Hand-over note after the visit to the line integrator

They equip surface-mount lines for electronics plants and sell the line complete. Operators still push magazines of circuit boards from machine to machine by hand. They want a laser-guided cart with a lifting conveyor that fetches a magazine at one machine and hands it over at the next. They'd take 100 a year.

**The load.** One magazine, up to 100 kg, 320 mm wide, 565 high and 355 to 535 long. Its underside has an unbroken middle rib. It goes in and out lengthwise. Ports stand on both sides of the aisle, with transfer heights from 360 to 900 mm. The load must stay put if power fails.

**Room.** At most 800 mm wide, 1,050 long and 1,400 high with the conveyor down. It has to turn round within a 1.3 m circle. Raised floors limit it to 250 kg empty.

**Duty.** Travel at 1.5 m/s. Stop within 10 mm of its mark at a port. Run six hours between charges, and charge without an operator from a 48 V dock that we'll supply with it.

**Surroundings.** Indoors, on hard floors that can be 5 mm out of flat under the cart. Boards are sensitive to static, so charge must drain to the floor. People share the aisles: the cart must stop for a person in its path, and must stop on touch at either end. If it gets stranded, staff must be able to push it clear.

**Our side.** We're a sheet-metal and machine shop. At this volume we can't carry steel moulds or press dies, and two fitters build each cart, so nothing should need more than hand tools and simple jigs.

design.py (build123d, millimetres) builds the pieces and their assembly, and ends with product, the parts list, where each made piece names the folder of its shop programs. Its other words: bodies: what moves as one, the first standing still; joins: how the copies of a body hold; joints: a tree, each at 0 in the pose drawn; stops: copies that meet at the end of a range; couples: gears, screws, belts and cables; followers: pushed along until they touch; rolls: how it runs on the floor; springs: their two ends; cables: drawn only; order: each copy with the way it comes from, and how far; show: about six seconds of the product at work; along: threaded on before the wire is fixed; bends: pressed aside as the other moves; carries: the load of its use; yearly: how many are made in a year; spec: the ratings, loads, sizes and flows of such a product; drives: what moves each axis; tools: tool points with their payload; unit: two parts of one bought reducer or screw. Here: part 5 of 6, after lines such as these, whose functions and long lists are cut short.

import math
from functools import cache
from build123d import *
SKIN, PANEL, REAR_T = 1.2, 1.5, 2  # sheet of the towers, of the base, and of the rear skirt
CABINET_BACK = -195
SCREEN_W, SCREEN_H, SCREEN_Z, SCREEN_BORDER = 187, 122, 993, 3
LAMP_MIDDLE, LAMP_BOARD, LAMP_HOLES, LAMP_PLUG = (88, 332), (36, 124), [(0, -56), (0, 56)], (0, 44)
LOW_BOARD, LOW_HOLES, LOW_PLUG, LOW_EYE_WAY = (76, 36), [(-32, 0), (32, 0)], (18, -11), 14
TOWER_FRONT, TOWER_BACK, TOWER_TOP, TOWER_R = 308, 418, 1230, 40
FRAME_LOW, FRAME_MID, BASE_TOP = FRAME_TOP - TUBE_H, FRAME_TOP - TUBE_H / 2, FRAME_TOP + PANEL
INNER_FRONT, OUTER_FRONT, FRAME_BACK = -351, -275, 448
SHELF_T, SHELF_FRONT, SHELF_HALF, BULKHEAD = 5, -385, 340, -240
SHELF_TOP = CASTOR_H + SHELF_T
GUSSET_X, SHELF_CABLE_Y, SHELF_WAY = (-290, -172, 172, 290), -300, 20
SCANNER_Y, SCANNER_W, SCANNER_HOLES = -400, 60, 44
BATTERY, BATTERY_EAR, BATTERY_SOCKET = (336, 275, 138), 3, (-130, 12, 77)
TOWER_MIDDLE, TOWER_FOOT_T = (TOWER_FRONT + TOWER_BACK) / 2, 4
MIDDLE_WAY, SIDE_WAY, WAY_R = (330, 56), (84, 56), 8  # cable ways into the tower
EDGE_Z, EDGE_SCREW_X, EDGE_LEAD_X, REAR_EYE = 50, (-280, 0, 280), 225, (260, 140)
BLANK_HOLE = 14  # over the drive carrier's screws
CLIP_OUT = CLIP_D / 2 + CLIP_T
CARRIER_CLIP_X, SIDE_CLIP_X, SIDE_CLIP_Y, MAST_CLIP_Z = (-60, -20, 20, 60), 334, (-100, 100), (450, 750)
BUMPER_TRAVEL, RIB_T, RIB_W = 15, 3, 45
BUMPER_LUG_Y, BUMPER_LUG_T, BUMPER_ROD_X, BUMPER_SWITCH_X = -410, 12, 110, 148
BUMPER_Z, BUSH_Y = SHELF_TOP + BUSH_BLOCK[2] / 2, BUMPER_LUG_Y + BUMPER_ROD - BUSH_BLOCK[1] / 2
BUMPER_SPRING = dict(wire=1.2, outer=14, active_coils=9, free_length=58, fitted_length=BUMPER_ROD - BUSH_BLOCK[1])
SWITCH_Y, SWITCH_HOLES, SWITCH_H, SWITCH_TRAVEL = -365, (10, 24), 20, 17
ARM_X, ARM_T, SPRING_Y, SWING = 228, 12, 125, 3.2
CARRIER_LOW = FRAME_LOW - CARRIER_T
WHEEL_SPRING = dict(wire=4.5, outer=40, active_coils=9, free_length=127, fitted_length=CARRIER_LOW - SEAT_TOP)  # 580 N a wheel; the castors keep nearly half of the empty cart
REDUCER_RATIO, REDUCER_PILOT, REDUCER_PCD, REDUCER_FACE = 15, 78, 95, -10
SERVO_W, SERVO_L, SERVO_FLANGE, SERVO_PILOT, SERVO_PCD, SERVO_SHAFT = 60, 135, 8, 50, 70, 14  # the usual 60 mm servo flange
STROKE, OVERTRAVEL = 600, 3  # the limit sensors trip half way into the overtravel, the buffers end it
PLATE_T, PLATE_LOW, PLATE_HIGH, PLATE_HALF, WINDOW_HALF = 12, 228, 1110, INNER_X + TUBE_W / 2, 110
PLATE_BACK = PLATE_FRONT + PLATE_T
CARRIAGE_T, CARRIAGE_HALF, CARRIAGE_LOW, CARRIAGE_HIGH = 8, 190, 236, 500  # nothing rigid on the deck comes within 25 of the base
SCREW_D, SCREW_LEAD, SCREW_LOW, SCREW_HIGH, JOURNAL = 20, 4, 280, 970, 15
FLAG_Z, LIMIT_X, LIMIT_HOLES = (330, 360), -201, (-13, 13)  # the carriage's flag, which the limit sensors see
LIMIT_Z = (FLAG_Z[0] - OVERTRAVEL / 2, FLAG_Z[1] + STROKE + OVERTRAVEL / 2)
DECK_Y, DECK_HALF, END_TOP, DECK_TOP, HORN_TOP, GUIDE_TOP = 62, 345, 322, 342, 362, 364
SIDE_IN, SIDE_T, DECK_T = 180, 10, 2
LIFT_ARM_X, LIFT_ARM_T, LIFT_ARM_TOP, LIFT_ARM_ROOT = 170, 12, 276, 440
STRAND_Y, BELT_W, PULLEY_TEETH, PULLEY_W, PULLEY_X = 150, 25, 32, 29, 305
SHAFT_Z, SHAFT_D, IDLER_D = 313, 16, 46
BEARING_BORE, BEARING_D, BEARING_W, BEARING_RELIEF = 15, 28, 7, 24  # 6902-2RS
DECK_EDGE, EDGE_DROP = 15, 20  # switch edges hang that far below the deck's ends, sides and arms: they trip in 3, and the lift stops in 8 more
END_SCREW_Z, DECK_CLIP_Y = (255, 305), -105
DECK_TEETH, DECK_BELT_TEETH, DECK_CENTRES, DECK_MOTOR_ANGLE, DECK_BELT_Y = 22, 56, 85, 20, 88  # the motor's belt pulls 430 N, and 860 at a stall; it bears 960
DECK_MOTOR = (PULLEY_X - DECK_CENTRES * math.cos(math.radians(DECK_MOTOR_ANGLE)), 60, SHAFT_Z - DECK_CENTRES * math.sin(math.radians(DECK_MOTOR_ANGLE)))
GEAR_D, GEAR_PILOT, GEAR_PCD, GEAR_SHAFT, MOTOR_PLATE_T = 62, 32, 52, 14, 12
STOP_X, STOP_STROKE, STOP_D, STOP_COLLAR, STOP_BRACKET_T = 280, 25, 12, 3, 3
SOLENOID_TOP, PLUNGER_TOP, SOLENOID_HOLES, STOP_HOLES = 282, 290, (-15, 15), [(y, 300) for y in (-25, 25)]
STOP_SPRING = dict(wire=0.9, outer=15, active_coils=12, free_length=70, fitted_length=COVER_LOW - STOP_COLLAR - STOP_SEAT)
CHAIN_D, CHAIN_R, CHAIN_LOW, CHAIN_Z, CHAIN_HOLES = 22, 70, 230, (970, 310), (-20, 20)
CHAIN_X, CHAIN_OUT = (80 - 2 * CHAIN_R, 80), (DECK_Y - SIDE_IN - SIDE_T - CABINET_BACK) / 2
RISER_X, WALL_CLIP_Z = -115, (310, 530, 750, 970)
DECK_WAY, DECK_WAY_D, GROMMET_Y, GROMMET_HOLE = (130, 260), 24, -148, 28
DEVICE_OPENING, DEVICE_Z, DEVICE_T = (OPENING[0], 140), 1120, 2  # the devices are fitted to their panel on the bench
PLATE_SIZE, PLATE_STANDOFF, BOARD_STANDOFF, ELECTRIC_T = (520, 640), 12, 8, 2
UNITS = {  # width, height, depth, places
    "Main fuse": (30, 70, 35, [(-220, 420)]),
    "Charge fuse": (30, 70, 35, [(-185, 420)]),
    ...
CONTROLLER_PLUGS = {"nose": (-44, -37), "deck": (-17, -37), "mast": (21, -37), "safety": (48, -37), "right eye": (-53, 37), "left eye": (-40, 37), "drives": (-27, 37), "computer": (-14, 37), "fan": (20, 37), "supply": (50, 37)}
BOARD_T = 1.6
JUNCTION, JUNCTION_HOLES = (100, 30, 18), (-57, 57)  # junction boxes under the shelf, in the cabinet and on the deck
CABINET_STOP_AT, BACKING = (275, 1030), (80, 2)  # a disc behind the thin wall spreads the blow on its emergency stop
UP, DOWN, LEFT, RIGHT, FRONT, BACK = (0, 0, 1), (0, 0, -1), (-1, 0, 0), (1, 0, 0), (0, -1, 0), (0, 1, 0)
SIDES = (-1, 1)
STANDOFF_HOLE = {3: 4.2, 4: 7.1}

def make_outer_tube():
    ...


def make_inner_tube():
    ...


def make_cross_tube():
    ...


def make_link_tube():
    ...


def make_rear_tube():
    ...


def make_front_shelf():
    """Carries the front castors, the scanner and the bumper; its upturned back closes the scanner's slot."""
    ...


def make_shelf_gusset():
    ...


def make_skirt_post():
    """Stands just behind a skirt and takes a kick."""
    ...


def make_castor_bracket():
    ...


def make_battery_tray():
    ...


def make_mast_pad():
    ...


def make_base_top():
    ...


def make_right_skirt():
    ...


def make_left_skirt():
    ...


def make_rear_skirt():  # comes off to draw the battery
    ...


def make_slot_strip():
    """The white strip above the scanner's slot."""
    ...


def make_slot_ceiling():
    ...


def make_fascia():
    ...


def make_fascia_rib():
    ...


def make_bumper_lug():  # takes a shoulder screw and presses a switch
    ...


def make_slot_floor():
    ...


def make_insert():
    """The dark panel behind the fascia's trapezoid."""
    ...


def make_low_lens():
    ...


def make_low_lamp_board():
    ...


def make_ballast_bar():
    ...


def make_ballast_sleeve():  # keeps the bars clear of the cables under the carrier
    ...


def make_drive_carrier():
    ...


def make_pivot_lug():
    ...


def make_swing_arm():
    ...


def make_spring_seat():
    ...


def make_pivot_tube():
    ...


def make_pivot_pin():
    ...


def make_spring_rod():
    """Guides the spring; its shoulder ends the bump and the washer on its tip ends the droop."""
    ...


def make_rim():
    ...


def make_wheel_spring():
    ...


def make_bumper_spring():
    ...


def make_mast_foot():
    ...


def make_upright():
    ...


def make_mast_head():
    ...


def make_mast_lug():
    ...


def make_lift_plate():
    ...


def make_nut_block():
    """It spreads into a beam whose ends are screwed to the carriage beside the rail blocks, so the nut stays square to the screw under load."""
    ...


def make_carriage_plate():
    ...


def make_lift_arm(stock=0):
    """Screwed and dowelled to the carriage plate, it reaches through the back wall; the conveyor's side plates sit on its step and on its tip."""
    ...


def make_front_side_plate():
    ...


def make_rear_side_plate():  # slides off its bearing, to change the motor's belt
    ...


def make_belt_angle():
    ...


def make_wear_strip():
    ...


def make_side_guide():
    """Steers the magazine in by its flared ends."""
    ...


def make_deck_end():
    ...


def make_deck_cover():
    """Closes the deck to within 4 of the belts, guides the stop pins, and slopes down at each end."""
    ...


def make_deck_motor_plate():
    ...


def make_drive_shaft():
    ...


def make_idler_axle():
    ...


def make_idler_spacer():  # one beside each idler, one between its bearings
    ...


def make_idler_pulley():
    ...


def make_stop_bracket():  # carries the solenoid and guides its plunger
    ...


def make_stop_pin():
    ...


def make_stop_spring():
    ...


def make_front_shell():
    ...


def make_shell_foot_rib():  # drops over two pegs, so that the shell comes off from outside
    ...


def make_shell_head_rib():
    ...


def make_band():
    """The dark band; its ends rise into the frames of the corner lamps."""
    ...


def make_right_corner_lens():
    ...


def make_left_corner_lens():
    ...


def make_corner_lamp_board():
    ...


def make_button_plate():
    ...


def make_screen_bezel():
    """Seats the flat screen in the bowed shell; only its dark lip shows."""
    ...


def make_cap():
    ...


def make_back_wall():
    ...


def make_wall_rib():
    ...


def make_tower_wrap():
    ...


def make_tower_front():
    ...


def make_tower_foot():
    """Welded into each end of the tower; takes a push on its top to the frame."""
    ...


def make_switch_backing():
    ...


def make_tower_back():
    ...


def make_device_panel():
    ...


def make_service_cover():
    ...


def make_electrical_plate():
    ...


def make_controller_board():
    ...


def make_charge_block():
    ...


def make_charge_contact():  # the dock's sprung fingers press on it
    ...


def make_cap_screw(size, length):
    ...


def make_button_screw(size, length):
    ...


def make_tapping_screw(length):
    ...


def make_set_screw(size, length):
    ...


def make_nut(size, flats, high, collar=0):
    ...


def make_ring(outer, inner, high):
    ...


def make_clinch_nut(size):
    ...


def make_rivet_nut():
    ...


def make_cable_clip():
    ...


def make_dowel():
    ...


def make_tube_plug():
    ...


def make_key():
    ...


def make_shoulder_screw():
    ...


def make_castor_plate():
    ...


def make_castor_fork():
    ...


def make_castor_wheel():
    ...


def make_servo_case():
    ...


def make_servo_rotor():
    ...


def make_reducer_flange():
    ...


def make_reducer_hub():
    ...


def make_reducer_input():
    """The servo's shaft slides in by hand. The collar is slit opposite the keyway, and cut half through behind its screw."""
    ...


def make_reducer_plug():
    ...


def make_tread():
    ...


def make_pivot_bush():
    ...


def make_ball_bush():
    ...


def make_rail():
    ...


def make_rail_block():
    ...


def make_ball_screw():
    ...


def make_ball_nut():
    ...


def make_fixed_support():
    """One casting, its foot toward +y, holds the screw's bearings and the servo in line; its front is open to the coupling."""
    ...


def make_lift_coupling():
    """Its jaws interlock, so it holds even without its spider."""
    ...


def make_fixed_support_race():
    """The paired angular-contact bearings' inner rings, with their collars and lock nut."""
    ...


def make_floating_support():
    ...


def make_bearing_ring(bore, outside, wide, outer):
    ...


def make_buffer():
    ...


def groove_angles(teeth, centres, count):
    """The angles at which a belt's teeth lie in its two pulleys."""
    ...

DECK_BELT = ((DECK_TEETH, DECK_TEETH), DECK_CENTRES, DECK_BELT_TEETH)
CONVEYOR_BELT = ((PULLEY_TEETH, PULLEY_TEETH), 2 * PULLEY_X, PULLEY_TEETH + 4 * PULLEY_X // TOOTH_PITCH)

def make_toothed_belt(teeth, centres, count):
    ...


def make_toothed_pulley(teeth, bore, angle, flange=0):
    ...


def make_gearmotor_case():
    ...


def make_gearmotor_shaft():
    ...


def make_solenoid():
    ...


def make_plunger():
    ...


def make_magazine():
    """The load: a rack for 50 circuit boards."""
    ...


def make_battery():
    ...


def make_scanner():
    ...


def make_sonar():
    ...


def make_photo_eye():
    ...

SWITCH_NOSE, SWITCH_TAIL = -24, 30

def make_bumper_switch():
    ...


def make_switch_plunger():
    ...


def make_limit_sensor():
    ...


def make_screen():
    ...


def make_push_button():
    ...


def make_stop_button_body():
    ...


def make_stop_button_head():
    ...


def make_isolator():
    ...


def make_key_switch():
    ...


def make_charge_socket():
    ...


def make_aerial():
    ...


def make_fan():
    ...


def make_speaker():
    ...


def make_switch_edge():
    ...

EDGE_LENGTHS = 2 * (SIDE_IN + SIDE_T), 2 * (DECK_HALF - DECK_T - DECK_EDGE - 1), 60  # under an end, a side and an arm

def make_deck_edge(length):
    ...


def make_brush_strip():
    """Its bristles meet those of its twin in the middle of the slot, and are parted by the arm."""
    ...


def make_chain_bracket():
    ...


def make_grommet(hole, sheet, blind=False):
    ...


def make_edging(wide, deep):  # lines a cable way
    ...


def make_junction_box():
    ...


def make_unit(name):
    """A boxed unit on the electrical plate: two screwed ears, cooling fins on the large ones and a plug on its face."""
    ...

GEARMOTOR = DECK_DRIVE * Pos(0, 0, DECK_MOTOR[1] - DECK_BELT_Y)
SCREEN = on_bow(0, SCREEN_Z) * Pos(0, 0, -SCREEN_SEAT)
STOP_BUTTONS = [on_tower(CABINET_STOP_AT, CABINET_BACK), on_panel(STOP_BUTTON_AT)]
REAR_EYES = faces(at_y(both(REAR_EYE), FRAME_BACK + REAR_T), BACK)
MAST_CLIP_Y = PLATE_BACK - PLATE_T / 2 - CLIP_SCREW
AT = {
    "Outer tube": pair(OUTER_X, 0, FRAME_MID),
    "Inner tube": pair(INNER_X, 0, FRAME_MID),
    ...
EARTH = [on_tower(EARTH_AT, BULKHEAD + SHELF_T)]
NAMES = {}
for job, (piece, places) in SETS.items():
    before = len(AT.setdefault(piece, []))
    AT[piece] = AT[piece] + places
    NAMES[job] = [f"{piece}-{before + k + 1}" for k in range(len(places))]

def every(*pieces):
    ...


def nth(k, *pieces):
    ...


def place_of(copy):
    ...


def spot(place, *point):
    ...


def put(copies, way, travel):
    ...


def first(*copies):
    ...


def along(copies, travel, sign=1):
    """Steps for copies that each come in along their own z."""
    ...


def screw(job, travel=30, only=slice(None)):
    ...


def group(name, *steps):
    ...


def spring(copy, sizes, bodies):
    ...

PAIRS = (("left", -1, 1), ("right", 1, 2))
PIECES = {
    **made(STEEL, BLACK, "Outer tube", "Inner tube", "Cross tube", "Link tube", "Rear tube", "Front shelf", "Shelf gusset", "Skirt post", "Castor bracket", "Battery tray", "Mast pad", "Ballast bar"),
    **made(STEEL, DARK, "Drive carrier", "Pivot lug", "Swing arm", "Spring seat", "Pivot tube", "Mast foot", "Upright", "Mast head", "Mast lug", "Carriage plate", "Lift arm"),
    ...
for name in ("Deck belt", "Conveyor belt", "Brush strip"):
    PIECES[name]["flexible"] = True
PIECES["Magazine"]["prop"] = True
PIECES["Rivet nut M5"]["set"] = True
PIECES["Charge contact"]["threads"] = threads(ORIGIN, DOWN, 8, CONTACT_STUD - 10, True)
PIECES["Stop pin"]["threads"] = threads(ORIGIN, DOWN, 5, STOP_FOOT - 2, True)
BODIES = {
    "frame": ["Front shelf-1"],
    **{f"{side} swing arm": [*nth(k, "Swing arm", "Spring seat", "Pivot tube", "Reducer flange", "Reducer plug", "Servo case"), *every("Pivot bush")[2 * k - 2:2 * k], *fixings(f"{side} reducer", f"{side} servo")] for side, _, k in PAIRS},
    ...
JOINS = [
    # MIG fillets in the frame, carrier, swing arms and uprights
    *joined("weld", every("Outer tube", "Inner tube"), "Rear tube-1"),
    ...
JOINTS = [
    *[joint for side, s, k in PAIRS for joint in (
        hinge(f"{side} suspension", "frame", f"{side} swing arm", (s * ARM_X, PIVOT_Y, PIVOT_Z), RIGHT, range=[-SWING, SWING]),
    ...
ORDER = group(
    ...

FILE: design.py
    group("electrics", first("Electrical plate-1"), along(NAMES["board standoffs"], 15, -1), screw("unit nuts", 10), put("Controller board-1", BACK, 20), screw("controller", 15), put(every(*UNITS), BACK, 20), screw("units", 70)),
    put("@electrics", BACK, 110), screw("electrical plate", 15), put("Service cover-1", BACK, 20), screw("service cover", 15),
    put("Battery-1", BACK, 320), screw("battery", 25),
    group("tail", first("Rear skirt-1"), put("Switch edge-1", BACK, 20), screw("switch edge", 15), along(every("Photoelectric eye")[6:], 35), along(every("Eye nut")[6:], 35)), put("@tail", BACK, 40), screw("rear skirt", 15), screw("skirt corners", 15),
    put("Magazine-1", UP, 920),
)["steps"]


# ---- Electrics
# Rails
#   48 V, 60 A: battery - main fuse - isolator - two contactors in series - drive fuses: 20 A to each servo drive, 5 A to the conveyor drive; the return is the busbar.
#     A servo takes 10.5 A, and 31 A at its peak for two seconds; the lift moves only while the wheels stand.
#   48 V, 20 A charge: charge contacts - charge contactor (shut by the controller once docked) - 30 A fuse - main fuse - battery.
#     The charge socket joins behind that contactor, so a hand charger wakes a flat pack and powers the converters.
#   48 V, 9 A: isolator - 15 A fuse - the 24 V converter's input, from which the 12 V converter's is looped. Both limit their current.
#   24 V, 12.5 A: control fuses, 4 A each to the controller, the safety relay, the reserve battery with the key switch behind it, and the drives' logic and brakes.
#   12 V, 8 A: computer (30 W) and, through it, the screen (6 W).
# Loads
#   Wheel and lift servos: servo drives 1 to 3, each by a power cable with the brake's two cores and by an encoder cable; commands over CAN.
#   Conveyor gearmotor (1.5 A, Hall sensors, spring brake): conveyor drive, by one cable in the drag chain.
#   Stop solenoids (0.8 A each, fed through the safety relay) and the deck's four eyes: controller, by the deck trunk in the drag chain and the deck's junction box.
#     The belts back the magazine 3 off a stop pin before its solenoid pulls. Lift and wheels wait until both ramp eyes are clear.
#   Sonars, low eyes and low lamps: controller, by the nose trunk and the junction box under the shelf.
#   Limit sensors, buttons (start, pause, reset) and corner lamps: controller, by the mast trunk and the junction box in the cabinet.
#   Rear eyes and fan: controller, each by its own lead. Screen, speaker, aerial, scanner data and the battery's gauge: computer.
# Stop circuit
#   Each emergency stop, the bumper switches, the rear switch edge, the deck's chain of six switch edges and the scanner have two channels to the safety relay.
#   On any of them the drives brake by their motors. The relay's delayed outputs take the enable away once its speed monitors read rest, or after 1.5 s; only then do the spring brakes close.
#   The scanner's stop resets itself 2 s after the field is clear. The others also drop both contactors and the solenoids' feed, and latch until reset is pressed; that button's second contact has its own cable.
#   The relay reads both wheel encoders, picks the scanner's field by speed, and stops the cart above 0.1 m/s while the field is shrunk to just short of a port, and above 0.05 m/s in reverse, which serves only to dock.
#   The computer slows the cart to 0.1 m/s, at 1.5 m/s2, at blind corners and while the scanner sees someone within 3 m ahead or 2 m to either side.
#   At these speeds the cart stops in 11 and 5, within the bumper's 13 and the rear edge's 10. The drives ramp at 0.8 m/s2 and stop at 1.5; the deck creeps through its last 150 down.
#   Key switch: middle, run. Left, the contactors stay open and the reserve battery lifts both wheel brakes, so that the cart can be pushed even with a flat pack.
#   Right, a pressed edge or bumper is passed over while start is held, and the deck can only creep up and the cart only creep away from it.
# Static charge leaves by the belts, the deck trunk's shield, the frame and the earth strap.
# Bundles are sleeved to fill their clips; sleeves, plugs and lugs aren't drawn
RED, BLUE, SIGNAL, MOTOR = "red rubber", "blue rubber", "grey rubber", "orange rubber"
SIGNAL_Y, POWER_Y, FAN_OUT_Z, DROP_Z, DROP_Y = TOWER_BACK - 24, TOWER_BACK - 10, 355, 262, TOWER_MIDDLE + 3  # layers in the tower, and the way down out of it
OVER_BATTERY, UNDER_SHELF, RISER_Y = 186, 56, -216
LANES = [(-3.6, 0), (3.6, 0), (0, -4.9), (0, 4.9)]  # where the cables of a bundle lie, the thick ones first


def to(x=None, y=None, z=None):
    return x, y, z


def waypoints(route):
    """A route's points, each with its body; to() keeps what it doesn't name, and a name changes the body."""
    body, points = "frame", []
    for item in route:
        if isinstance(item, str):
            body = item
        else:
            points.append((body, Vector(*[tuple(points[-1][1])[k] if v is None else v for k, v in enumerate(item)])))
    return points


def strand(lane, *route):
    """The route of one cable in a bundle whose middle starts downward along this route."""
    points = [point for _, point in waypoints(route)]
    ways = [(b - a).normalized() for a, b in zip(points, points[1:])]
    shift, line = Vector(LANES[lane]), []
    for point, a, b in zip(points, [ways[0], *ways], [*ways, ways[-1]]):
        shift -= a * (shift.dot(a + b) / a.dot(a + b))
        line.append(tuple(point + shift))
        shift -= b * shift.dot(b)
    return line


def cable(d, finish, *route):
    """A cable along straight runs with round corners; the corner after a change of body is left free, as slack."""
    points = waypoints(route)
    runs = [b - a for (_, a), (_, b) in zip(points, points[1:])]
    ways = [run.normalized() for run in runs]
    wants = [0, *[math.tan(math.radians(a.get_angle(b)) / 2) for a, b in zip(ways, ways[1:])], 0]
    room = [(run.length - 1) / max(a + b, 0.01) for run, a, b in zip(runs, wants, wants[1:])]
    through = [(*points[0], ways[0])]
    for k, (body, point) in enumerate(points[1:-1], 1):
        cut = wants[k] * min(5 * d, room[k - 1], room[k])
        if body == points[k - 1][0]:
            through += [(body, point - ways[k - 1] * cut, ways[k - 1]), (body, point + ways[k] * cut, ways[k])][cut < 1:]
    return {"d": d, "finish": finish, "through": [[b, [round(v, 2) for v in p], [round(v, 4) for v in way]] for b, p, way in [*through, (*points[-1], ways[-1])]]}


def plug(copy, across=0, up=0):
    """A point on a unit's plug, that far to the right of its middle and above it."""
    _, high, deep, _ = UNITS[copy.rpartition("-")[0]]
    return spot(place_of(copy), -across, 10 - high / 2 + up, deep)


def socket(name, across=0):
    return spot(AT["Controller board"][0] * Pos(across, 0), *CONTROLLER_PLUGS[name], BOARD_T + 7)


def port(box, column, row, out=0):
    """A socket of a junction box, or the point that far in front of it."""
    return spot(AT["Junction box"][box], 16 * column - 40, 7 * row, JUNCTION[2] + out)


def lead(copy, *point, out=20):
    """A lead's root on a piece, and its first run straight back from there."""
    return spot(place_of(copy), *point), spot(place_of(copy), *point[:2], point[2] - out)


def link(d, finish, a, b, y=SIGNAL_Y, row=None):
    """From plug to plug in the tower: up or down to its row, across, and on to the other plug."""
    corners = [to(z=row), to(x=b[0])] if row else [to(z=b[2])] if min(abs(a[0] - b[0]), abs(a[2] - b[2])) > 9 * d else []
    return cable(d, finish, a, to(y=y), *corners, to(b[0], y, b[2]), b)


def from_panel(d, finish, copy, across, deep, end, y=SIGNAL_Y):
    """From the back of a device on the tower's panel down to a plug."""
    return cable(d, finish, *lead(copy, across, 0, deep, out=6 * d + 10), to(z=DEVICE_Z - 65), to(end[0], y, 990), to(z=end[2]), end)


def drop(start):
    """From a plug down past the units."""
    return start, to(y=SIGNAL_Y + 3), to(z=FAN_OUT_Z)


def middle_way(start, clip, lane, *onward):
    """In a bundle over the battery, and through a clip under the drive carrier."""
    return *drop(start), *strand(lane, (CARRIER_CLIP_X[clip], DROP_Y, DROP_Z), to(z=OVER_BATTERY), to(y=135), to(y=90, z=CARRIER_LOW - CLIP_OUT), *onward)


def side_bundle(side, lane):
    """Through a castor bracket, clipped past the wheel, and up the lift plate's edge."""
    return strand(lane, (side * 255, DROP_Y - 12, DROP_Z), to(z=FRAME_LOW - CLIP_OUT), to(y=270), to(side * SIDE_CLIP_X, 140), to(y=-135), to(side * 295, RISER_Y), to(z=240),
                  to(side * (PLATE_HALF + CLIP_OUT), MAST_CLIP_Y, 320), to(z=MAST_CLIP_Z[1] + 60))


def side_way(start, side, lane):
    return *drop(start), *side_bundle(side, lane)


def nose_way(start, lane):
    return middle_way(start, 2, lane, to(y=BULKHEAD + SHELF_T + CLIP_OUT), to(z=UNDER_SHELF))


CHAIN_Y = CABINET_BACK + CHAIN_OUT
CHAIN = cable(CHAIN_D, "black plastic", (CHAIN_X[0], CHAIN_Y, CHAIN_Z[0] + 10), to(z=CHAIN_Z[0] - 10), "deck", to(z=CHAIN_LOW + 2 * CHAIN_R), to(z=CHAIN_LOW), to(x=CHAIN_X[1]), to(z=CHAIN_Z[1] + 10))


def deck_cable(d, finish, start, lane, *inside):
    """Up through the base top and the wall's clips, along the drag chain, and over and through the side plate into the deck."""
    shift = (-5.6, 5.6, 0)[lane]
    riser = middle_way(start, 1, lane, to(y=10), to(RISER_X, -90), to(y=GROMMET_Y), to(z=BASE_TOP + 15), to(y=CABINET_BACK + CLIP_OUT, z=WALL_CLIP_Z[0] - 35), to(z=CHAIN_Z[0] + 50))
    lower = cable(d, finish, *riser, to(CHAIN_X[0], CHAIN_Y + shift), to(z=CHAIN_Z[0]))
    upper = cable(d, finish, "deck", (CHAIN_X[1], CHAIN_Y + shift, CHAIN_Z[1] + 12), to(z=CHAIN_Z[1] + 40), to(x=DECK_WAY[0]), to(z=DECK_WAY[1] + shift), *inside)
    return {**lower, "through": [*lower["through"], *[[body, [x, y + shift, z], way] for body, (x, y, z), way in CHAIN["through"][1:-1]], *upper["through"]]}


def in_clip(lane, x):
    """A point in line with the clips on the lift arms."""
    return x, DECK_Y + DECK_CLIP_Y + LANES[lane][0], LIFT_ARM_TOP + CLIP_OUT + LANES[lane][1]


def over_arm(side, column, lane):
    """From the deck's junction box, under the belt, and up into the clip on a lift arm."""
    start = port(2, column, 1)
    return "deck", start, to(y=in_clip(lane, 0)[1]), in_clip(lane, side * (LIFT_ARM_X - 40))


DRIVES, CONTACTORS = every("Servo drive"), every("Contactor")
FUSE, CHARGE_FUSE, SUPPLY_FUSE = every("Main fuse", "Charge fuse", "Supply fuse")
DRIVE_FUSES, CONTROL_FUSES = every("Drive fuses", "Control fuses")
BUSBAR, RELAY, COMPUTER, VOLTS_24, VOLTS_12, BELT_DRIVE = nth(1, "Busbar", "Safety relay", "Computer", "Converter 24 V", "Converter 12 V", "Conveyor drive")
BATTERY_PLUG = spot(AT["Battery"][0], *BATTERY_SOCKET)
ISOLATOR_PLUG = [spot(AT["Isolator"][0], k, 0, -40) for k in (5, -5, 0)]
SERVO_SOCKETS = [[spot(place, 0, SERVO_W / 2 + 12, z) for z in (-88, -120)] for place in AT["Servo case"]]
SERVO_CABLES = ((7, MOTOR, 16), (5, SIGNAL, 30))  # power and encoder: diameter, colour, and place on the drive's plug
LIMIT_LANE = side_bundle(-1, 2)[-1]
STUDS = [spot(place) for place in AT["Charge contact"]]
EDGE_LEAD_Z, EDGE_INSIDE = CARRIAGE_LOW - 6, (DECK_HALF - DECK_T - DECK_EDGE, SIDE_IN + SIDE_T - DECK_EDGE)
NOSE_PORTS = {1: [(5, 1), (4, 1), (3, 1), (5, -1), (4, -1)], -1: [(0, 1), (1, 1), (2, 1), (0, -1), (1, -1)]}  # column and row, on the right and on the left

CABLES = [
    # 48 V, 10 mm2, and the battery's data lead
    *[cable(d, colour, *drop(start), to(-285 + k, DROP_Y + 10, DROP_Z), to(z=140 + k), to(-230, BATTERY_PLUG[1], BATTERY_PLUG[2] + k), to(x=BATTERY_PLUG[0]))
      for d, colour, start, k in ((6.5, RED, plug(FUSE, 5), -5), (6.5, BLUE, plug(BUSBAR, -42), 5), (4, SIGNAL, plug(COMPUTER, -80), 12))],
    cable(6.5, RED, plug(FUSE, -5), to(y=POWER_Y), to(x=-270), to(z=960), to(ISOLATOR_PLUG[0][0], TOWER_FRONT + 32, 1040), to(z=DEVICE_Z), ISOLATOR_PLUG[0]),
    cable(6.5, RED, plug(CONTACTORS[0], -14), to(y=POWER_Y), to(z=475), to(x=-257), to(z=960), to(ISOLATOR_PLUG[1][0], TOWER_FRONT + 32, 1040), to(z=DEVICE_Z), ISOLATOR_PLUG[1]),
    link(6.5, RED, plug(CONTACTORS[0], 2), plug(CONTACTORS[1], -4), POWER_Y), link(6.5, RED, plug(CONTACTORS[1], 10), plug(DRIVE_FUSES, -26), POWER_Y),
    # Each drive behind its own fuse: 4 mm2 to a servo's, 2.5 to the conveyor's
    *[link(5, RED, plug(DRIVE_FUSES, 10 * k - 14), plug(drive, -30), POWER_Y, 448 + 6 * k) for k, drive in enumerate(DRIVES)],
    *[link(5, BLUE, plug(BUSBAR, -30 + 10 * k), plug(drive, -20), POWER_Y, 478 - 6 * k) for k, drive in enumerate(DRIVES)],
    link(4, RED, plug(DRIVE_FUSES, 16), plug(BELT_DRIVE, -26), POWER_Y), link(4, BLUE, plug(BUSBAR), plug(BELT_DRIVE, -20), POWER_Y, 484),
    # Charging, 4 mm2
    cable(5, RED, STUDS[1], to(y=DROP_Y + 12), to(z=330), to(plug(CONTACTORS[2], -10)[0], POWER_Y - 5, 365), to(z=plug(CONTACTORS[2])[2]), plug(CONTACTORS[2], -10)),
    cable(5, BLUE, STUDS[0], to(y=DROP_Y + 12), to(z=310), to(x=plug(BUSBAR, 10)[0]), to(z=plug(BUSBAR)[2]), plug(BUSBAR, 10)),
    link(5, RED, plug(CONTACTORS[2], 2), plug(CHARGE_FUSE, 7, -3), POWER_Y, 358),
    link(5, RED, plug(CHARGE_FUSE, -3), plug(FUSE), POWER_Y),
    from_panel(5, RED, "Charge socket-1", 4, -28, plug(CHARGE_FUSE, 7, 3), POWER_Y), from_panel(5, BLUE, "Charge socket-1", -4, -28, plug(BUSBAR, 42), POWER_Y),
    # Converters, and what they feed by two cores each
    link(4, RED, plug(CONTACTORS[0], -7), plug(SUPPLY_FUSE, 5), POWER_Y), link(4, RED, plug(SUPPLY_FUSE, -5), plug(VOLTS_24, -65), POWER_Y, 670),
    link(4, BLUE, plug(BUSBAR, 30), plug(VOLTS_24, -55), POWER_Y, 676),
    link(5, SIGNAL, plug(VOLTS_24, -40), plug(VOLTS_12, -30)), link(5, SIGNAL, plug(VOLTS_24, 20), plug(CONTROL_FUSES, -26)),
    *[link(5, SIGNAL, plug(CONTROL_FUSES, 12 * k - 14), end, row=row) for k, (end, row) in enumerate(((plug(DRIVES[0], -10), 640), (plug(RELAY, -26), 648), (socket("supply"), 800)))],
    link(5, SIGNAL, plug(VOLTS_12, 30), plug(COMPUTER, 80)),
    # Key switch: its supply, both wheel brakes, and the relay; the wheel encoders' signals to the relay
    *[from_panel(3.5, SIGNAL, "Key switch-1", 4 * k - 6, -45, end) for k, end in enumerate((plug(RELAY, 25, 5), plug("Reserve battery-1"), plug(DRIVES[1], 37), plug(DRIVES[0], 37)))],
    link(3.5, SIGNAL, plug(CONTROL_FUSES, 22), plug("Reserve battery-1", -20)),
    *[link(3.5, SIGNAL, plug(DRIVES[k], 8), plug(RELAY, 13 + 6 * k, 5), row=590 + 5 * k) for k in (0, 1)],
    # CAN with the brake supply and enable, from drive to drive; coils; the tower's own devices
    *[link(5, SIGNAL, a, b) for a, b in ((plug(DRIVES[0]), plug(DRIVES[1], -10)), (plug(DRIVES[1]), plug(DRIVES[2], -10)), (plug(DRIVES[2]), plug(BELT_DRIVE, -10)), (plug(BELT_DRIVE), socket("drives")))],
    link(3.5, SIGNAL, plug(RELAY, -20), plug(BELT_DRIVE, 10)), link(3.5, SIGNAL, socket("safety", -2), plug(RELAY, -6), row=700), link(3.5, SIGNAL, socket("safety", 2), plug(CONTACTORS[2], 12)),
    *[link(3.5, SIGNAL, plug(RELAY, -15 + 4 * k), plug(CONTACTORS[k], 15 - 30 * k), row=500 - 5 * k) for k in (0, 1)],
    link(4, SIGNAL, socket("computer"), plug(COMPUTER, 60)),
    from_panel(4, SIGNAL, "Emergency stop body-2", 0, -45, plug(RELAY, 28)),
    *[from_panel(1.6, colour, "Fan-1", x, -25, socket("fan", x)) for colour, x in ((RED, -1.25), (BLUE, 1.25))],
    from_panel(3, SIGNAL, "Speaker-1", 0, -28, plug(COMPUTER, -60)), from_panel(3, SIGNAL, "Aerial-1", 0, -14, plug(COMPUTER, -40)),
    # Servos
    *[cable(d, colour, *middle_way(plug(DRIVES[k - 1], x), 3 * k - 3, (n + k - 1) % 2, to(y=30)), f"{side} swing arm", to(*end[:2]), end) for side, _, k in PAIRS for n, ((d, colour, x), end) in enumerate(zip(SERVO_CABLES, SERVO_SOCKETS[k - 1]))],
    *[cable(d, colour, *side_way(plug(DRIVES[2], x), -1, lane), to(z=900), to(y=-345, z=980), to(-150 - 10 * lane, -368, 1080), to(z=end[2]), to(x=end[0]), end) for lane, ((d, colour, x), end) in enumerate(zip(SERVO_CABLES, SERVO_SOCKETS[2]))],
    # Tail
    *[cable(3.5, SIGNAL, *drop(socket(f"{side} eye")), to(s * 245, DROP_Y + 14, DROP_Z), to(z=REAR_EYE[1] + 40), to(s * REAR_EYE[0], z=REAR_EYE[1]), spot(REAR_EYES[k - 1], 0, 0, -26)) for side, s, k in PAIRS],
    cable(3.5, SIGNAL, *drop(plug(RELAY, -2)), to(EDGE_LEAD_X + 5, DROP_Y + 10, DROP_Z), to(z=130), to(EDGE_LEAD_X, 432), to(z=EDGE_Z), to(y=FRAME_BACK - 1)),
    # Cabinet
    cable(7, SIGNAL, *side_way(socket("mast"), 1, 0), to(z=900), to(y=-360, z=port(1, 5, -1)[2]), to(x=port(1, 5, -1)[0]), port(1, 5, -1)),
    cable(7, SIGNAL, *side_way(plug(COMPUTER, 40), 1, 1), to(z=820), to(y=-370, z=SCREEN_Z), to(x=40), spot(SCREEN, 40, 0, -28)),
    cable(4, SIGNAL, *side_way(plug(RELAY, 22), 1, 2), to(z=900), to(CABINET_STOP_AT[0], -265, 970), to(z=CABINET_STOP_AT[1]), spot(STOP_BUTTONS[0], 0, 0, -45)),
    cable(3.5, SIGNAL, *side_way(plug(RELAY, 6), 1, 3), to(z=960), to(y=-340, z=port(1, 5, 1)[2]), to(x=port(1, 5, 1)[0]), port(1, 5, 1)),
    *[cable(3.5, SIGNAL, *lead(f"Push button-{k + 1}", 0, 0, -30, out=60), port(1, k, -1, 60), port(1, k, -1)) for k in range(3)],
    *[cable(3.5, SIGNAL, *lead(f"Corner lamp board-{k}", *LAMP_PLUG, -5.7), to(z=780), to(y=-340, z=850), to(x=port(1, k + 2, -1)[0]), to(z=port(1, 0, -1)[2]), port(1, k + 2, -1)) for k in (1, 2)],
    *[cable(3.5, SIGNAL, (LIMIT_X - 7, PLATE_BACK + 14, z), to(x=-245), *climb, (-245, -300 - 10 * k, port(1, k, 1)[2]), to(-200, -375 - 5 * k), to(x=port(1, k, 1)[0]), port(1, k, 1))
      for k, (z, climb) in enumerate(zip(LIMIT_Z, ([(*LIMIT_LANE[:2], MAST_CLIP_Z[0] - 40), LIMIT_LANE], [])))],
    # Nose
    *[cable(d, SIGNAL, *nose_way(start, lane), to(y=-280), to(*port(0, column, -1)[:2]), port(0, column, -1)) for d, start, lane, column in ((7, socket("nose"), 0, 2), (4, plug(RELAY, 16), 3, 3))],
    *[cable(5, SIGNAL, *nose_way(start, lane), to(x, SHELF_CABLE_Y), to(z=SHELF_TOP + 22), to(y=SCANNER_Y + SCANNER_W / 2)) for start, lane, x in ((plug(RELAY, 10), 2, -3), (plug(COMPUTER, 20), 1, 3))],
    *[wire for _, s, k in PAIRS for ends in [[(port(0, *way, 20 + 4 * n), port(0, *way)) for n, way in enumerate(NOSE_PORTS[s])]] for wire in (
        cable(3.5, SIGNAL, "bumper", *lead(f"Photoelectric eye-{k}", 0, 0, -26), "frame", *ends[0]),
        cable(3.5, SIGNAL, "bumper", *lead(f"Low lamp board-{k}", *LOW_PLUG, -5.7), "frame", *ends[1]),
        cable(3.5, SIGNAL, "bumper", *lead(f"Ultrasonic sensor-{k + 1}", 0, 0, -28, out=16), to(z=UNDER_SHELF), "frame", *ends[2]),
        cable(3.5, SIGNAL, "bumper", *lead(f"Ultrasonic sensor-{3 * k - 2}", 0, 0, -28, out=16), "frame", to(s * 163, -340, 122), to(s * (BUMPER_SWITCH_X + 2), SHELF_CABLE_Y + 3), to(z=ends[3][0][2]), *ends[3]),
        cable(3.5, SIGNAL, (s * (BUMPER_SWITCH_X - 3), SWITCH_Y + SWITCH_TAIL, BUMPER_Z + 3), to(y=SHELF_CABLE_Y - 2), to(z=ends[4][0][2]), *ends[4]))],
    # Deck: the drag chain, the three cables in it, and the leads from the junction box
    CHAIN,
    deck_cable(7, SIGNAL, socket("deck"), 1, to(y=-66), to(x=port(2, 0, -1)[0], z=port(2, 0, -1)[2]), port(2, 0, -1)),
    deck_cable(4, SIGNAL, plug(RELAY, 2), 2, to(y=-56), to(x=port(2, 1, -1)[0], z=port(2, 1, -1)[2]), port(2, 1, -1)),
    deck_cable(7, MOTOR, plug(BELT_DRIVE, 20), 0, to(y=-85), in_clip(1, DECK_WAY[0]), to(x=DECK_MOTOR[0]), spot(GEARMOTOR, 0, 0, -136)),
    *[wire for _, s, k in PAIRS for columns, root in [((5, 4, 3) if s < 0 else (0, 1, 2), lead(f"Photoelectric eye-{4 + k}", 0, 0, -26, out=14))] for wire in (
        cable(4, SIGNAL, *over_arm(s, columns[0], 0), to(x=s * STOP_X), to(y=10, z=SOLENOID_TOP - 27), to(y=DECK_Y - 19)),
        cable(3.5, SIGNAL, *over_arm(s, columns[1], 3), to(x=root[1][0]), *root[::-1]),
        cable(3.5, SIGNAL, *over_arm(s, columns[2], 2), to(x=s * 235), to(x=s * 300, z=EDGE_LEAD_Z), to(x=s * EDGE_INSIDE[0])),
        cable(3.5, SIGNAL, "deck", *lead(f"Photoelectric eye-{2 + k}", 0, 0, -26), port(2, 8 - 3 * k, -1, 55), port(2, 8 - 3 * k, -1)))],
    # Links that chain the deck's switch edges in series; the chain runs out and back through each arm's
    *[cable(2.5, SIGNAL, "deck", (s * EDGE_INSIDE[0], DECK_Y + n * (EDGE_INSIDE[1] - 15), EDGE_LEAD_Z), to(x=s * (EDGE_INSIDE[0] - 15)), to(y=DECK_Y + n * EDGE_INSIDE[1])) for s in SIDES for n in SIDES],
    *[cable(2.5, SIGNAL, "deck", (s * LIFT_ARM_X + n * DECK_EDGE / 2, DECK_Y - SIDE_IN - SIDE_T - 15, EDGE_LEAD_Z), to(x=s * LIFT_ARM_X + n * 22), to(y=DECK_Y - SIDE_IN - SIDE_T)) for s in SIDES for n in SIDES],
    # Earth strap, from a screw on bare metal; it drags on the floor
    cable(3, "black rubber", spot(EARTH[0], 0, -5, 2), to(z=1.6), to(y=-150)),
]

if __name__ == "__main__":
    assembly = Compound(children=[
        *[place * make_outer_tube() for place in AT["Outer tube"]],  # Outer tube
        *[place * make_inner_tube() for place in AT["Inner tube"]],  # Inner tube
        *[place * make_cross_tube() for place in AT["Cross tube"]],  # Cross tube
        *[place * make_link_tube() for place in AT["Link tube"]],  # Link tube
        AT["Rear tube"][0] * make_rear_tube(),  # Rear tube-1
        AT["Front shelf"][0] * make_front_shelf(),  # Front shelf-1
        *[place * make_shelf_gusset() for place in AT["Shelf gusset"]],  # Shelf gusset
        *[place * make_skirt_post() for place in AT["Skirt post"]],  # Skirt post
        *[place * make_castor_bracket() for place in AT["Castor bracket"]],  # Castor bracket
        AT["Battery tray"][0] * make_battery_tray(),  # Battery tray-1
        *[place * make_mast_pad() for place in AT["Mast pad"]],  # Mast pad
        *[place * make_castor_plate() for place in AT["Castor plate"]],  # Castor plate
        *[place * make_castor_fork() for place in AT["Castor fork"]],  # Castor fork
        *[place * make_castor_wheel() for place in AT["Castor wheel"]],  # Castor wheel
        AT["Drive carrier"][0] * make_drive_carrier(),  # Drive carrier-1
        *[place * make_ballast_bar() for place in AT["Ballast bar"]],  # Ballast bar
        *[place * make_ballast_sleeve() for place in AT["Ballast sleeve"]],  # Ballast sleeve
        *[place * make_pivot_lug() for place in AT["Pivot lug"]],  # Pivot lug
        *[place * make_swing_arm() for place in AT["Swing arm"]],  # Swing arm
        *[place * make_spring_seat() for place in AT["Spring seat"]],  # Spring seat
        *[place * make_pivot_tube() for place in AT["Pivot tube"]],  # Pivot tube
        *[place * make_pivot_bush() for place in AT["Pivot bush"]],  # Pivot bush
        *[place * make_pivot_pin() for place in AT["Pivot pin"]],  # Pivot pin
        *[place * make_spring_rod() for place in AT["Spring rod"]],  # Spring rod
        *[place * make_wheel_spring() for place in AT["Wheel spring"]],  # Wheel spring
        *[place * make_reducer_flange() for place in AT["Reducer flange"]],  # Reducer flange
        *[place * make_reducer_hub() for place in AT["Reducer hub"]],  # Reducer hub
        *[place * make_reducer_input() for place in AT["Reducer input"]],  # Reducer input
        *[place * make_reducer_plug() for place in AT["Reducer plug"]],  # Reducer plug
        *[place * make_servo_case() for place in AT["Servo case"]],  # Servo case
        *[place * make_servo_rotor() for place in AT["Servo rotor"]],  # Servo rotor
        *[place * make_rim() for place in AT["Rim"]],  # Rim
        *[place * make_tread() for place in AT["Tread"]],  # Tread
        AT["Battery"][0] * make_battery(),  # Battery-1
        AT["Laser scanner"][0] * make_scanner(),  # Laser scanner-1
        AT["Fascia"][0] * make_fascia(),  # Fascia-1
        AT["Fascia rib"][0] * make_fascia_rib(),  # Fascia rib-1
        *[place * make_bumper_lug() for place in AT["Bumper lug"]],  # Bumper lug
        AT["Slot floor"][0] * make_slot_floor(),  # Slot floor-1
        AT["Insert"][0] * make_insert(),  # Insert-1
        *[place * make_low_lens() for place in AT["Low lens"]],  # Low lens
        *[place * make_low_lamp_board() for place in AT["Low lamp board"]],  # Low lamp board
        *[place * make_photo_eye() for place in AT["Photoelectric eye"]],  # Photoelectric eye
        *[place * make_nut(12, 17, 4) for place in AT["Eye nut"]],  # Eye nut
        *[place * make_sonar() for place in AT["Ultrasonic sensor"]],  # Ultrasonic sensor
        *[place * make_nut(16, 19, 4) for place in AT["Sensor nut"]],  # Sensor nut
        *[place * make_ball_bush() for place in AT["Ball bush"]],  # Ball bush
        *[place * make_shoulder_screw() for place in AT["Shoulder screw"]],  # Shoulder screw
        *[place * make_bumper_spring() for place in AT["Bumper spring"]],  # Bumper spring
        *[place * make_bumper_switch() for place in AT["Bumper switch"]],  # Bumper switch
        *[place * make_switch_plunger() for place in AT["Switch plunger"]],  # Switch plunger
        *[place * make_junction_box() for place in AT["Junction box"]],  # Junction box
        AT["Slot strip"][0] * make_slot_strip(),  # Slot strip-1
        AT["Slot ceiling"][0] * make_slot_ceiling(),  # Slot ceiling-1
        AT["Base top"][0] * make_base_top(),  # Base top-1
        AT["Left skirt"][0] * make_left_skirt(),  # Left skirt-1
        AT["Right skirt"][0] * make_right_skirt(),  # Right skirt-1
        AT["Rear skirt"][0] * make_rear_skirt(),  # Rear skirt-1
        AT["Switch edge"][0] * make_switch_edge(),  # Switch edge-1
        *[place * make_mast_foot() for place in AT["Mast foot"]],  # Mast foot
        *[place * make_upright() for place in AT["Upright"]],  # Upright
        *[place * make_mast_head() for place in AT["Mast head"]],  # Mast head
        *[place * make_mast_lug() for place in AT["Mast lug"]],  # Mast lug
        AT["Lift plate"][0] * make_lift_plate(),  # Lift plate-1
        *[place * make_rail() for place in AT["Rail"]],  # Rail
        *[place * make_rail_block() for place in AT["Rail block"]],  # Rail block
        *[place * make_buffer() for place in AT["Buffer"]],  # Buffer
        AT["Ball screw"][0] * make_ball_screw(),  # Ball screw-1
        AT["Ball nut"][0] * make_ball_nut(),  # Ball nut-1
        AT["Nut block"][0] * make_nut_block(),  # Nut block-1
        AT["Fixed support"][0] * make_fixed_support(),  # Fixed support-1
        AT["Fixed support race"][0] * make_fixed_support_race(),  # Fixed support race-1
        AT["Floating support"][0] * make_floating_support(),  # Floating support-1
        AT["Screw bearing inner"][0] * make_bearing_ring(JOURNAL, 32, 9, False),  # Screw bearing inner-1
        AT["Screw bearing outer"][0] * make_bearing_ring(JOURNAL, 32, 9, True),  # Screw bearing outer-1
        AT["Lift coupling"][0] * make_lift_coupling(),  # Lift coupling-1
        *[place * make_limit_sensor() for place in AT["Limit sensor"]],  # Limit sensor
        AT["Carriage plate"][0] * make_carriage_plate(),  # Carriage plate-1
        *[place * make_lift_arm() for place in AT["Lift arm"]],  # Lift arm
        AT["Front side plate"][0] * make_front_side_plate(),  # Front side plate-1
        AT["Rear side plate"][0] * make_rear_side_plate(),  # Rear side plate-1
        *[place * make_belt_angle() for place in AT["Belt angle"]],  # Belt angle
        *[place * make_wear_strip() for place in AT["Wear strip"]],  # Wear strip
        *[place * make_side_guide() for place in AT["Side guide"]],  # Side guide
        *[place * make_deck_end() for place in AT["Deck end"]],  # Deck end
        *[place * make_deck_edge(EDGE_LENGTHS[0]) for place in AT["Deck edge"]],  # Deck edge
        *[place * make_deck_edge(EDGE_LENGTHS[1]) for place in AT["Deck side edge"]],  # Deck side edge
        *[place * make_deck_edge(EDGE_LENGTHS[2]) for place in AT["Arm edge"]],  # Arm edge
        AT["Deck cover"][0] * make_deck_cover(),  # Deck cover-1
        AT["Drive shaft"][0] * make_drive_shaft(),  # Drive shaft-1
        *[place * make_key() for place in AT["Shaft key"]],  # Shaft key
        *[place * make_toothed_pulley(PULLEY_TEETH, SHAFT_D, groove_angles(*CONVEYOR_BELT)[1] + DECK_MOTOR_ANGLE) for place in AT["Drive pulley"]],  # Drive pulley
        AT["Shaft pulley"][0] * make_toothed_pulley(DECK_TEETH, SHAFT_D, groove_angles(*DECK_BELT)[1]),  # Shaft pulley-1
        AT["Gearmotor pulley"][0] * make_toothed_pulley(DECK_TEETH, GEAR_SHAFT, -groove_angles(*DECK_BELT)[0], 2.5),  # Gearmotor pulley-1
        AT["Deck belt"][0] * make_toothed_belt(*DECK_BELT),  # Deck belt-1
        AT["Gearmotor case"][0] * make_gearmotor_case(),  # Gearmotor case-1
        AT["Gearmotor shaft"][0] * make_gearmotor_shaft(),  # Gearmotor shaft-1
        AT["Deck motor plate"][0] * make_deck_motor_plate(),  # Deck motor plate-1
        AT["Idler axle"][0] * make_idler_axle(),  # Idler axle-1
        *[place * make_idler_pulley() for place in AT["Idler pulley"]],  # Idler pulley
        *[place * make_idler_spacer() for place in AT["Idler spacer"]],  # Idler spacer
        *[place * make_bearing_ring(BEARING_BORE, BEARING_D, BEARING_W, False) for place in AT["Bearing inner"]],  # Bearing inner
        *[place * make_bearing_ring(BEARING_BORE, BEARING_D, BEARING_W, True) for place in AT["Bearing outer"]],  # Bearing outer
        *[place * make_toothed_belt(*CONVEYOR_BELT) for place in AT["Conveyor belt"]],  # Conveyor belt
        *[place * make_stop_bracket() for place in AT["Stop bracket"]],  # Stop bracket
        *[place * make_solenoid() for place in AT["Solenoid"]],  # Solenoid
        *[place * make_plunger() for place in AT["Plunger"]],  # Plunger
        *[place * make_stop_pin() for place in AT["Stop pin"]],  # Stop pin
        *[place * make_stop_spring() for place in AT["Stop spring"]],  # Stop spring
        AT["Front shell"][0] * make_front_shell(),  # Front shell-1
        AT["Shell foot rib"][0] * make_shell_foot_rib(),  # Shell foot rib-1
        AT["Shell head rib"][0] * make_shell_head_rib(),  # Shell head rib-1
        AT["Band"][0] * make_band(),  # Band-1
        AT["Left corner lens"][0] * make_left_corner_lens(),  # Left corner lens-1
        AT["Right corner lens"][0] * make_right_corner_lens(),  # Right corner lens-1
        *[place * make_corner_lamp_board() for place in AT["Corner lamp board"]],  # Corner lamp board
        AT["Button plate"][0] * make_button_plate(),  # Button plate-1
        *[place * make_push_button() for place in AT["Push button"]],  # Push button
        *[place * make_nut(19, 22, 3) for place in AT["Button nut"]],  # Button nut
        AT["Screen bezel"][0] * make_screen_bezel(),  # Screen bezel-1
        AT["Touchscreen"][0] * make_screen(),  # Touchscreen-1
        AT["Cap"][0] * make_cap(),  # Cap-1
        AT["Back wall"][0] * make_back_wall(),  # Back wall-1
        *[place * make_wall_rib() for place in AT["Wall rib"]],  # Wall rib

        *[place * make_brush_strip() for place in AT["Brush strip"]],  # Brush strip
        *[place * make_chain_bracket() for place in AT["Chain bracket"]],  # Chain bracket
        AT["Top grommet"][0] * make_grommet(GROMMET_HOLE, PANEL),  # Top grommet-1
        *[place * make_grommet(BLANK_HOLE, PANEL, True) for place in AT["Blind grommet"]],  # Blind grommet
        AT["Middle edging"][0] * make_edging(*MIDDLE_WAY),  # Middle edging-1
        *[place * make_edging(*SIDE_WAY) for place in AT["Side edging"]],  # Side edging
        *[place * make_grommet(SHELF_WAY, SHELF_T) for place in AT["Shelf grommet"]],  # Shelf grommet
        *[place * make_tube_plug() for place in AT["Tube plug"]],  # Tube plug
        *[place * make_dowel() for place in AT["Dowel"]],  # Dowel
        AT["Magazine"][0] * make_magazine(),  # Magazine-1
        *[place * make_stop_button_body() for place in AT["Emergency stop body"]],  # Emergency stop body
        *[place * make_stop_button_head() for place in AT["Emergency stop head"]],  # Emergency stop head
        AT["Switch backing"][0] * make_switch_backing(),  # Switch backing-1
        *[place * make_nut(22, 27, 6) for place in AT["Panel nut"]],  # Panel nut
        AT["Tower wrap"][0] * make_tower_wrap(),  # Tower wrap-1
        AT["Tower front"][0] * make_tower_front(),  # Tower front-1
        AT["Tower back"][0] * make_tower_back(),  # Tower back-1
        *[place * make_tower_foot() for place in AT["Tower foot"]],  # Tower foot
        AT["Service cover"][0] * make_service_cover(),  # Service cover-1
        AT["Device panel"][0] * make_device_panel(),  # Device panel-1
        AT["Isolator"][0] * make_isolator(),  # Isolator-1
        AT["Key switch"][0] * make_key_switch(),  # Key switch-1
        AT["Charge socket"][0] * make_charge_socket(),  # Charge socket-1
        AT["Aerial"][0] * make_aerial(),  # Aerial-1
        AT["Aerial nut"][0] * make_nut(12, 17, 4),  # Aerial nut-1
        AT["Fan"][0] * make_fan(),  # Fan-1
        AT["Speaker"][0] * make_speaker(),  # Speaker-1
        AT["Charge block"][0] * make_charge_block(),  # Charge block-1
        *[place * make_charge_contact() for place in AT["Charge contact"]],  # Charge contact
        AT["Electrical plate"][0] * make_electrical_plate(),  # Electrical plate-1
        AT["Controller board"][0] * make_controller_board(),  # Controller board-1
        AT["Main fuse"][0] * make_unit("Main fuse"),  # Main fuse-1
        AT["Charge fuse"][0] * make_unit("Charge fuse"),  # Charge fuse-1
        AT["Supply fuse"][0] * make_unit("Supply fuse"),  # Supply fuse-1
        AT["Drive fuses"][0] * make_unit("Drive fuses"),  # Drive fuses-1
        AT["Control fuses"][0] * make_unit("Control fuses"),  # Control fuses-1
        AT["Reserve battery"][0] * make_unit("Reserve battery"),  # Reserve battery-1
        *[place * make_unit("Contactor") for place in AT["Contactor"]],  # Contactor
        AT["Busbar"][0] * make_unit("Busbar"),  # Busbar-1
        *[place * make_unit("Servo drive") for place in AT["Servo drive"]],  # Servo drive
        AT["Conveyor drive"][0] * make_unit("Conveyor drive"),  # Conveyor drive-1
        AT["Safety relay"][0] * make_unit("Safety relay"),  # Safety relay-1
        AT["Converter 24 V"][0] * make_unit("Converter 24 V"),  # Converter 24 V-1
        AT["Converter 12 V"][0] * make_unit("Converter 12 V"),  # Converter 12 V-1
        AT["Computer"][0] * make_unit("Computer"),  # Computer-1
        *[place * make_rivet_nut() for place in AT["Rivet nut M5"]],  # Rivet nut M5
        *[place * make_cable_clip() for place in AT["Cable clip"]],  # Cable clip
        *[place * make_button_screw(5, 8) for place in AT["Button screw M5x8"]],  # Button screw M5x8
        *[place * make_button_screw(5, 12) for place in AT["Button screw M5x12"]],  # Button screw M5x12
        *[place * make_ring(10, 5.3, 1) for place in AT["Washer M5"]],  # Washer M5
        *[place * make_cap_screw(8, 20) for place in AT["Cap screw M8x20"]],  # Cap screw M8x20
        *[place * make_nut(8, 13, 6.8, 2.4) for place in AT["Lock nut M8"]],  # Lock nut M8
        *[place * make_cap_screw(6, 20) for place in AT["Cap screw M6x20"]],  # Cap screw M6x20
        *[place * make_cap_screw(5, 20) for place in AT["Cap screw M5x20"]],  # Cap screw M5x20
        *[place * make_cap_screw(6, 40) for place in AT["Cap screw M6x40"]],  # Cap screw M6x40
        *[place * make_cap_screw(6, 60) for place in AT["Cap screw M6x60"]],  # Cap screw M6x60
        *[place * make_ring(24, 8.4, 2) for place in AT["Large washer M8"]],  # Large washer M8
        *[place * make_cap_screw(8, 16) for place in AT["Cap screw M8x16"]],  # Cap screw M8x16
        *[place * make_cap_screw(8, 12) for place in AT["Cap screw M8x12"]],  # Cap screw M8x12
        *[place * make_clinch_nut(6) for place in AT["Clinch nut M6"]],  # Clinch nut M6
        *[place * make_cap_screw(6, 12) for place in AT["Cap screw M6x12"]],  # Cap screw M6x12
        *[place * make_cap_screw(4, 12) for place in AT["Cap screw M4x12"]],  # Cap screw M4x12
        *[place * make_cap_screw(5, 14) for place in AT["Cap screw M5x14"]],  # Cap screw M5x14
        *[place * make_cap_screw(4, 25) for place in AT["Cap screw M4x25"]],  # Cap screw M4x25
        *[place * make_button_screw(4, 8) for place in AT["Button screw M4x8"]],  # Button screw M4x8
        *[place * make_button_screw(3, 6) for place in AT["Button screw M3x6"]],  # Button screw M3x6
        *[place * make_tapping_screw(9.5) for place in AT["Tapping screw 9.5"]],  # Tapping screw 9.5
        *[place * make_clinch_nut(5) for place in AT["Clinch nut M5"]],  # Clinch nut M5
        *[place * make_cap_screw(5, 8) for place in AT["Cap screw M5x8"]],  # Cap screw M5x8
        *[place * make_cap_screw(5, 40) for place in AT["Cap screw M5x40"]],  # Cap screw M5x40
        *[place * make_cap_screw(8, 25) for place in AT["Cap screw M8x25"]],  # Cap screw M8x25
        *[place * make_cap_screw(6, 25) for place in AT["Cap screw M6x25"]],  # Cap screw M6x25
        *[place * make_set_screw(4, 5) for place in AT["Set screw M4x5"]],  # Set screw M4x5
        *[place * make_cap_screw(4, 16) for place in AT["Cap screw M4x16"]],  # Cap screw M4x16
        *[place * make_cap_screw(5, 12) for place in AT["Cap screw M5x12"]],  # Cap screw M5x12
        *[place * make_clinch_nut(4) for place in AT["Clinch nut M4"]],  # Clinch nut M4
        *[place * make_button_screw(4, 10) for place in AT["Button screw M4x10"]],  # Button screw M4x10
        *[place * make_button_screw(4, 6) for place in AT["Button screw M4x6"]],  # Button screw M4x6
        *[place * make_ring(STANDOFF_HOLE[4], 4, PLATE_STANDOFF) for place in AT["Standoff M4x12"]],  # Standoff M4x12
        *[place * make_button_screw(5, 16) for place in AT["Button screw M5x16"]],  # Button screw M5x16
        *[place * make_nut(8, 13, 6.8) for place in AT["Brass nut M8"]],  # Brass nut M8
        *[place * make_nut(8, 13, 4) for place in AT["Thin nut M8"]],  # Thin nut M8
        *[place * make_cap_screw(4, 20) for place in AT["Cap screw M4x20"]],  # Cap screw M4x20
        *[place * make_ring(STANDOFF_HOLE[3], 3, BOARD_STANDOFF) for place in AT["Standoff M3x8"]],  # Standoff M3x8
    ])

product = {
    "name": "Laser-guided magazine cart",
    "yearly": 100,
    "pieces": PIECES,
    "bodies": BODIES,
    "joins": JOINS,
    "joints": JOINTS,
    "stops": [
        *[{"joint": f"{side} suspension", "at": at, "between": [f"Spring seat-{k}", other]} for side, _, k in PAIRS for at, other in ((SWING, f"Spring rod-{k}"), (-SWING, NAMES["rod washers"][k - 1]))],
        {"joint": "bumper", "at": 0, "between": ["Shoulder screw-1", "Ball bush-1"]},
        {"joint": "bumper", "at": BUMPER_TRAVEL, "between": ["Fascia rib-1", "Front shelf-1"]},
        {"joint": "lift", "at": -OVERTRAVEL, "between": ["Nut block-1", "Buffer-1"]},
        {"joint": "lift", "at": STROKE + OVERTRAVEL, "between": ["Nut block-1", "Buffer-3"]},
        *[{"joint": f"{side} stop", "at": at, "between": pieces} for side, _, k in PAIRS for at, pieces in ((0, [f"Stop pin-{k}", "Deck cover-1"]), (STOP_STROKE, nth(k, "Plunger", "Solenoid")))],
    ],
    "couples": [
        *[{"follows": f"{side} rotor", "drive": f"{side} wheel", "ratio": -REDUCER_RATIO, "between": nth(k, "Reducer input", "Reducer hub"), "unit": True} for side, _, k in PAIRS],
        {"follows": "lift screw", "drive": "lift", "ratio": -360 / SCREW_LEAD, "between": ["Ball screw-1", "Ball nut-1"], "unit": True},
        {"follows": "conveyor motor", "drive": "conveyor", "between": ["Gearmotor pulley-1", "Shaft pulley-1"], "belt": "Deck belt-1"},
        *[{"follows": f"{name} idler", "drive": "conveyor", "between": nth(k, "Idler pulley", "Drive pulley"), "belt": f"Conveyor belt-{k}"} for k, name in ((1, "front"), (2, "rear"))],
    ],
    "followers": [{"joint": f"{side} bumper switch", "between": nth(k, "Switch plunger", "Bumper lug"), "toward": -1} for side, _, k in PAIRS],
    "bends": [[strip, f"Lift arm-{1 + k // 2}"] for k, strip in enumerate(every("Brush strip"))],
    "springs": [spring(f"{piece}-{k}", sizes, bodies) for side, _, k in PAIRS for piece, sizes, bodies in (
        ("Wheel spring", WHEEL_SPRING, (f"{side} swing arm", "frame")), ("Bumper spring", BUMPER_SPRING, ("bumper", "frame")), ("Stop spring", STOP_SPRING, ("deck", f"{side} stop")))],
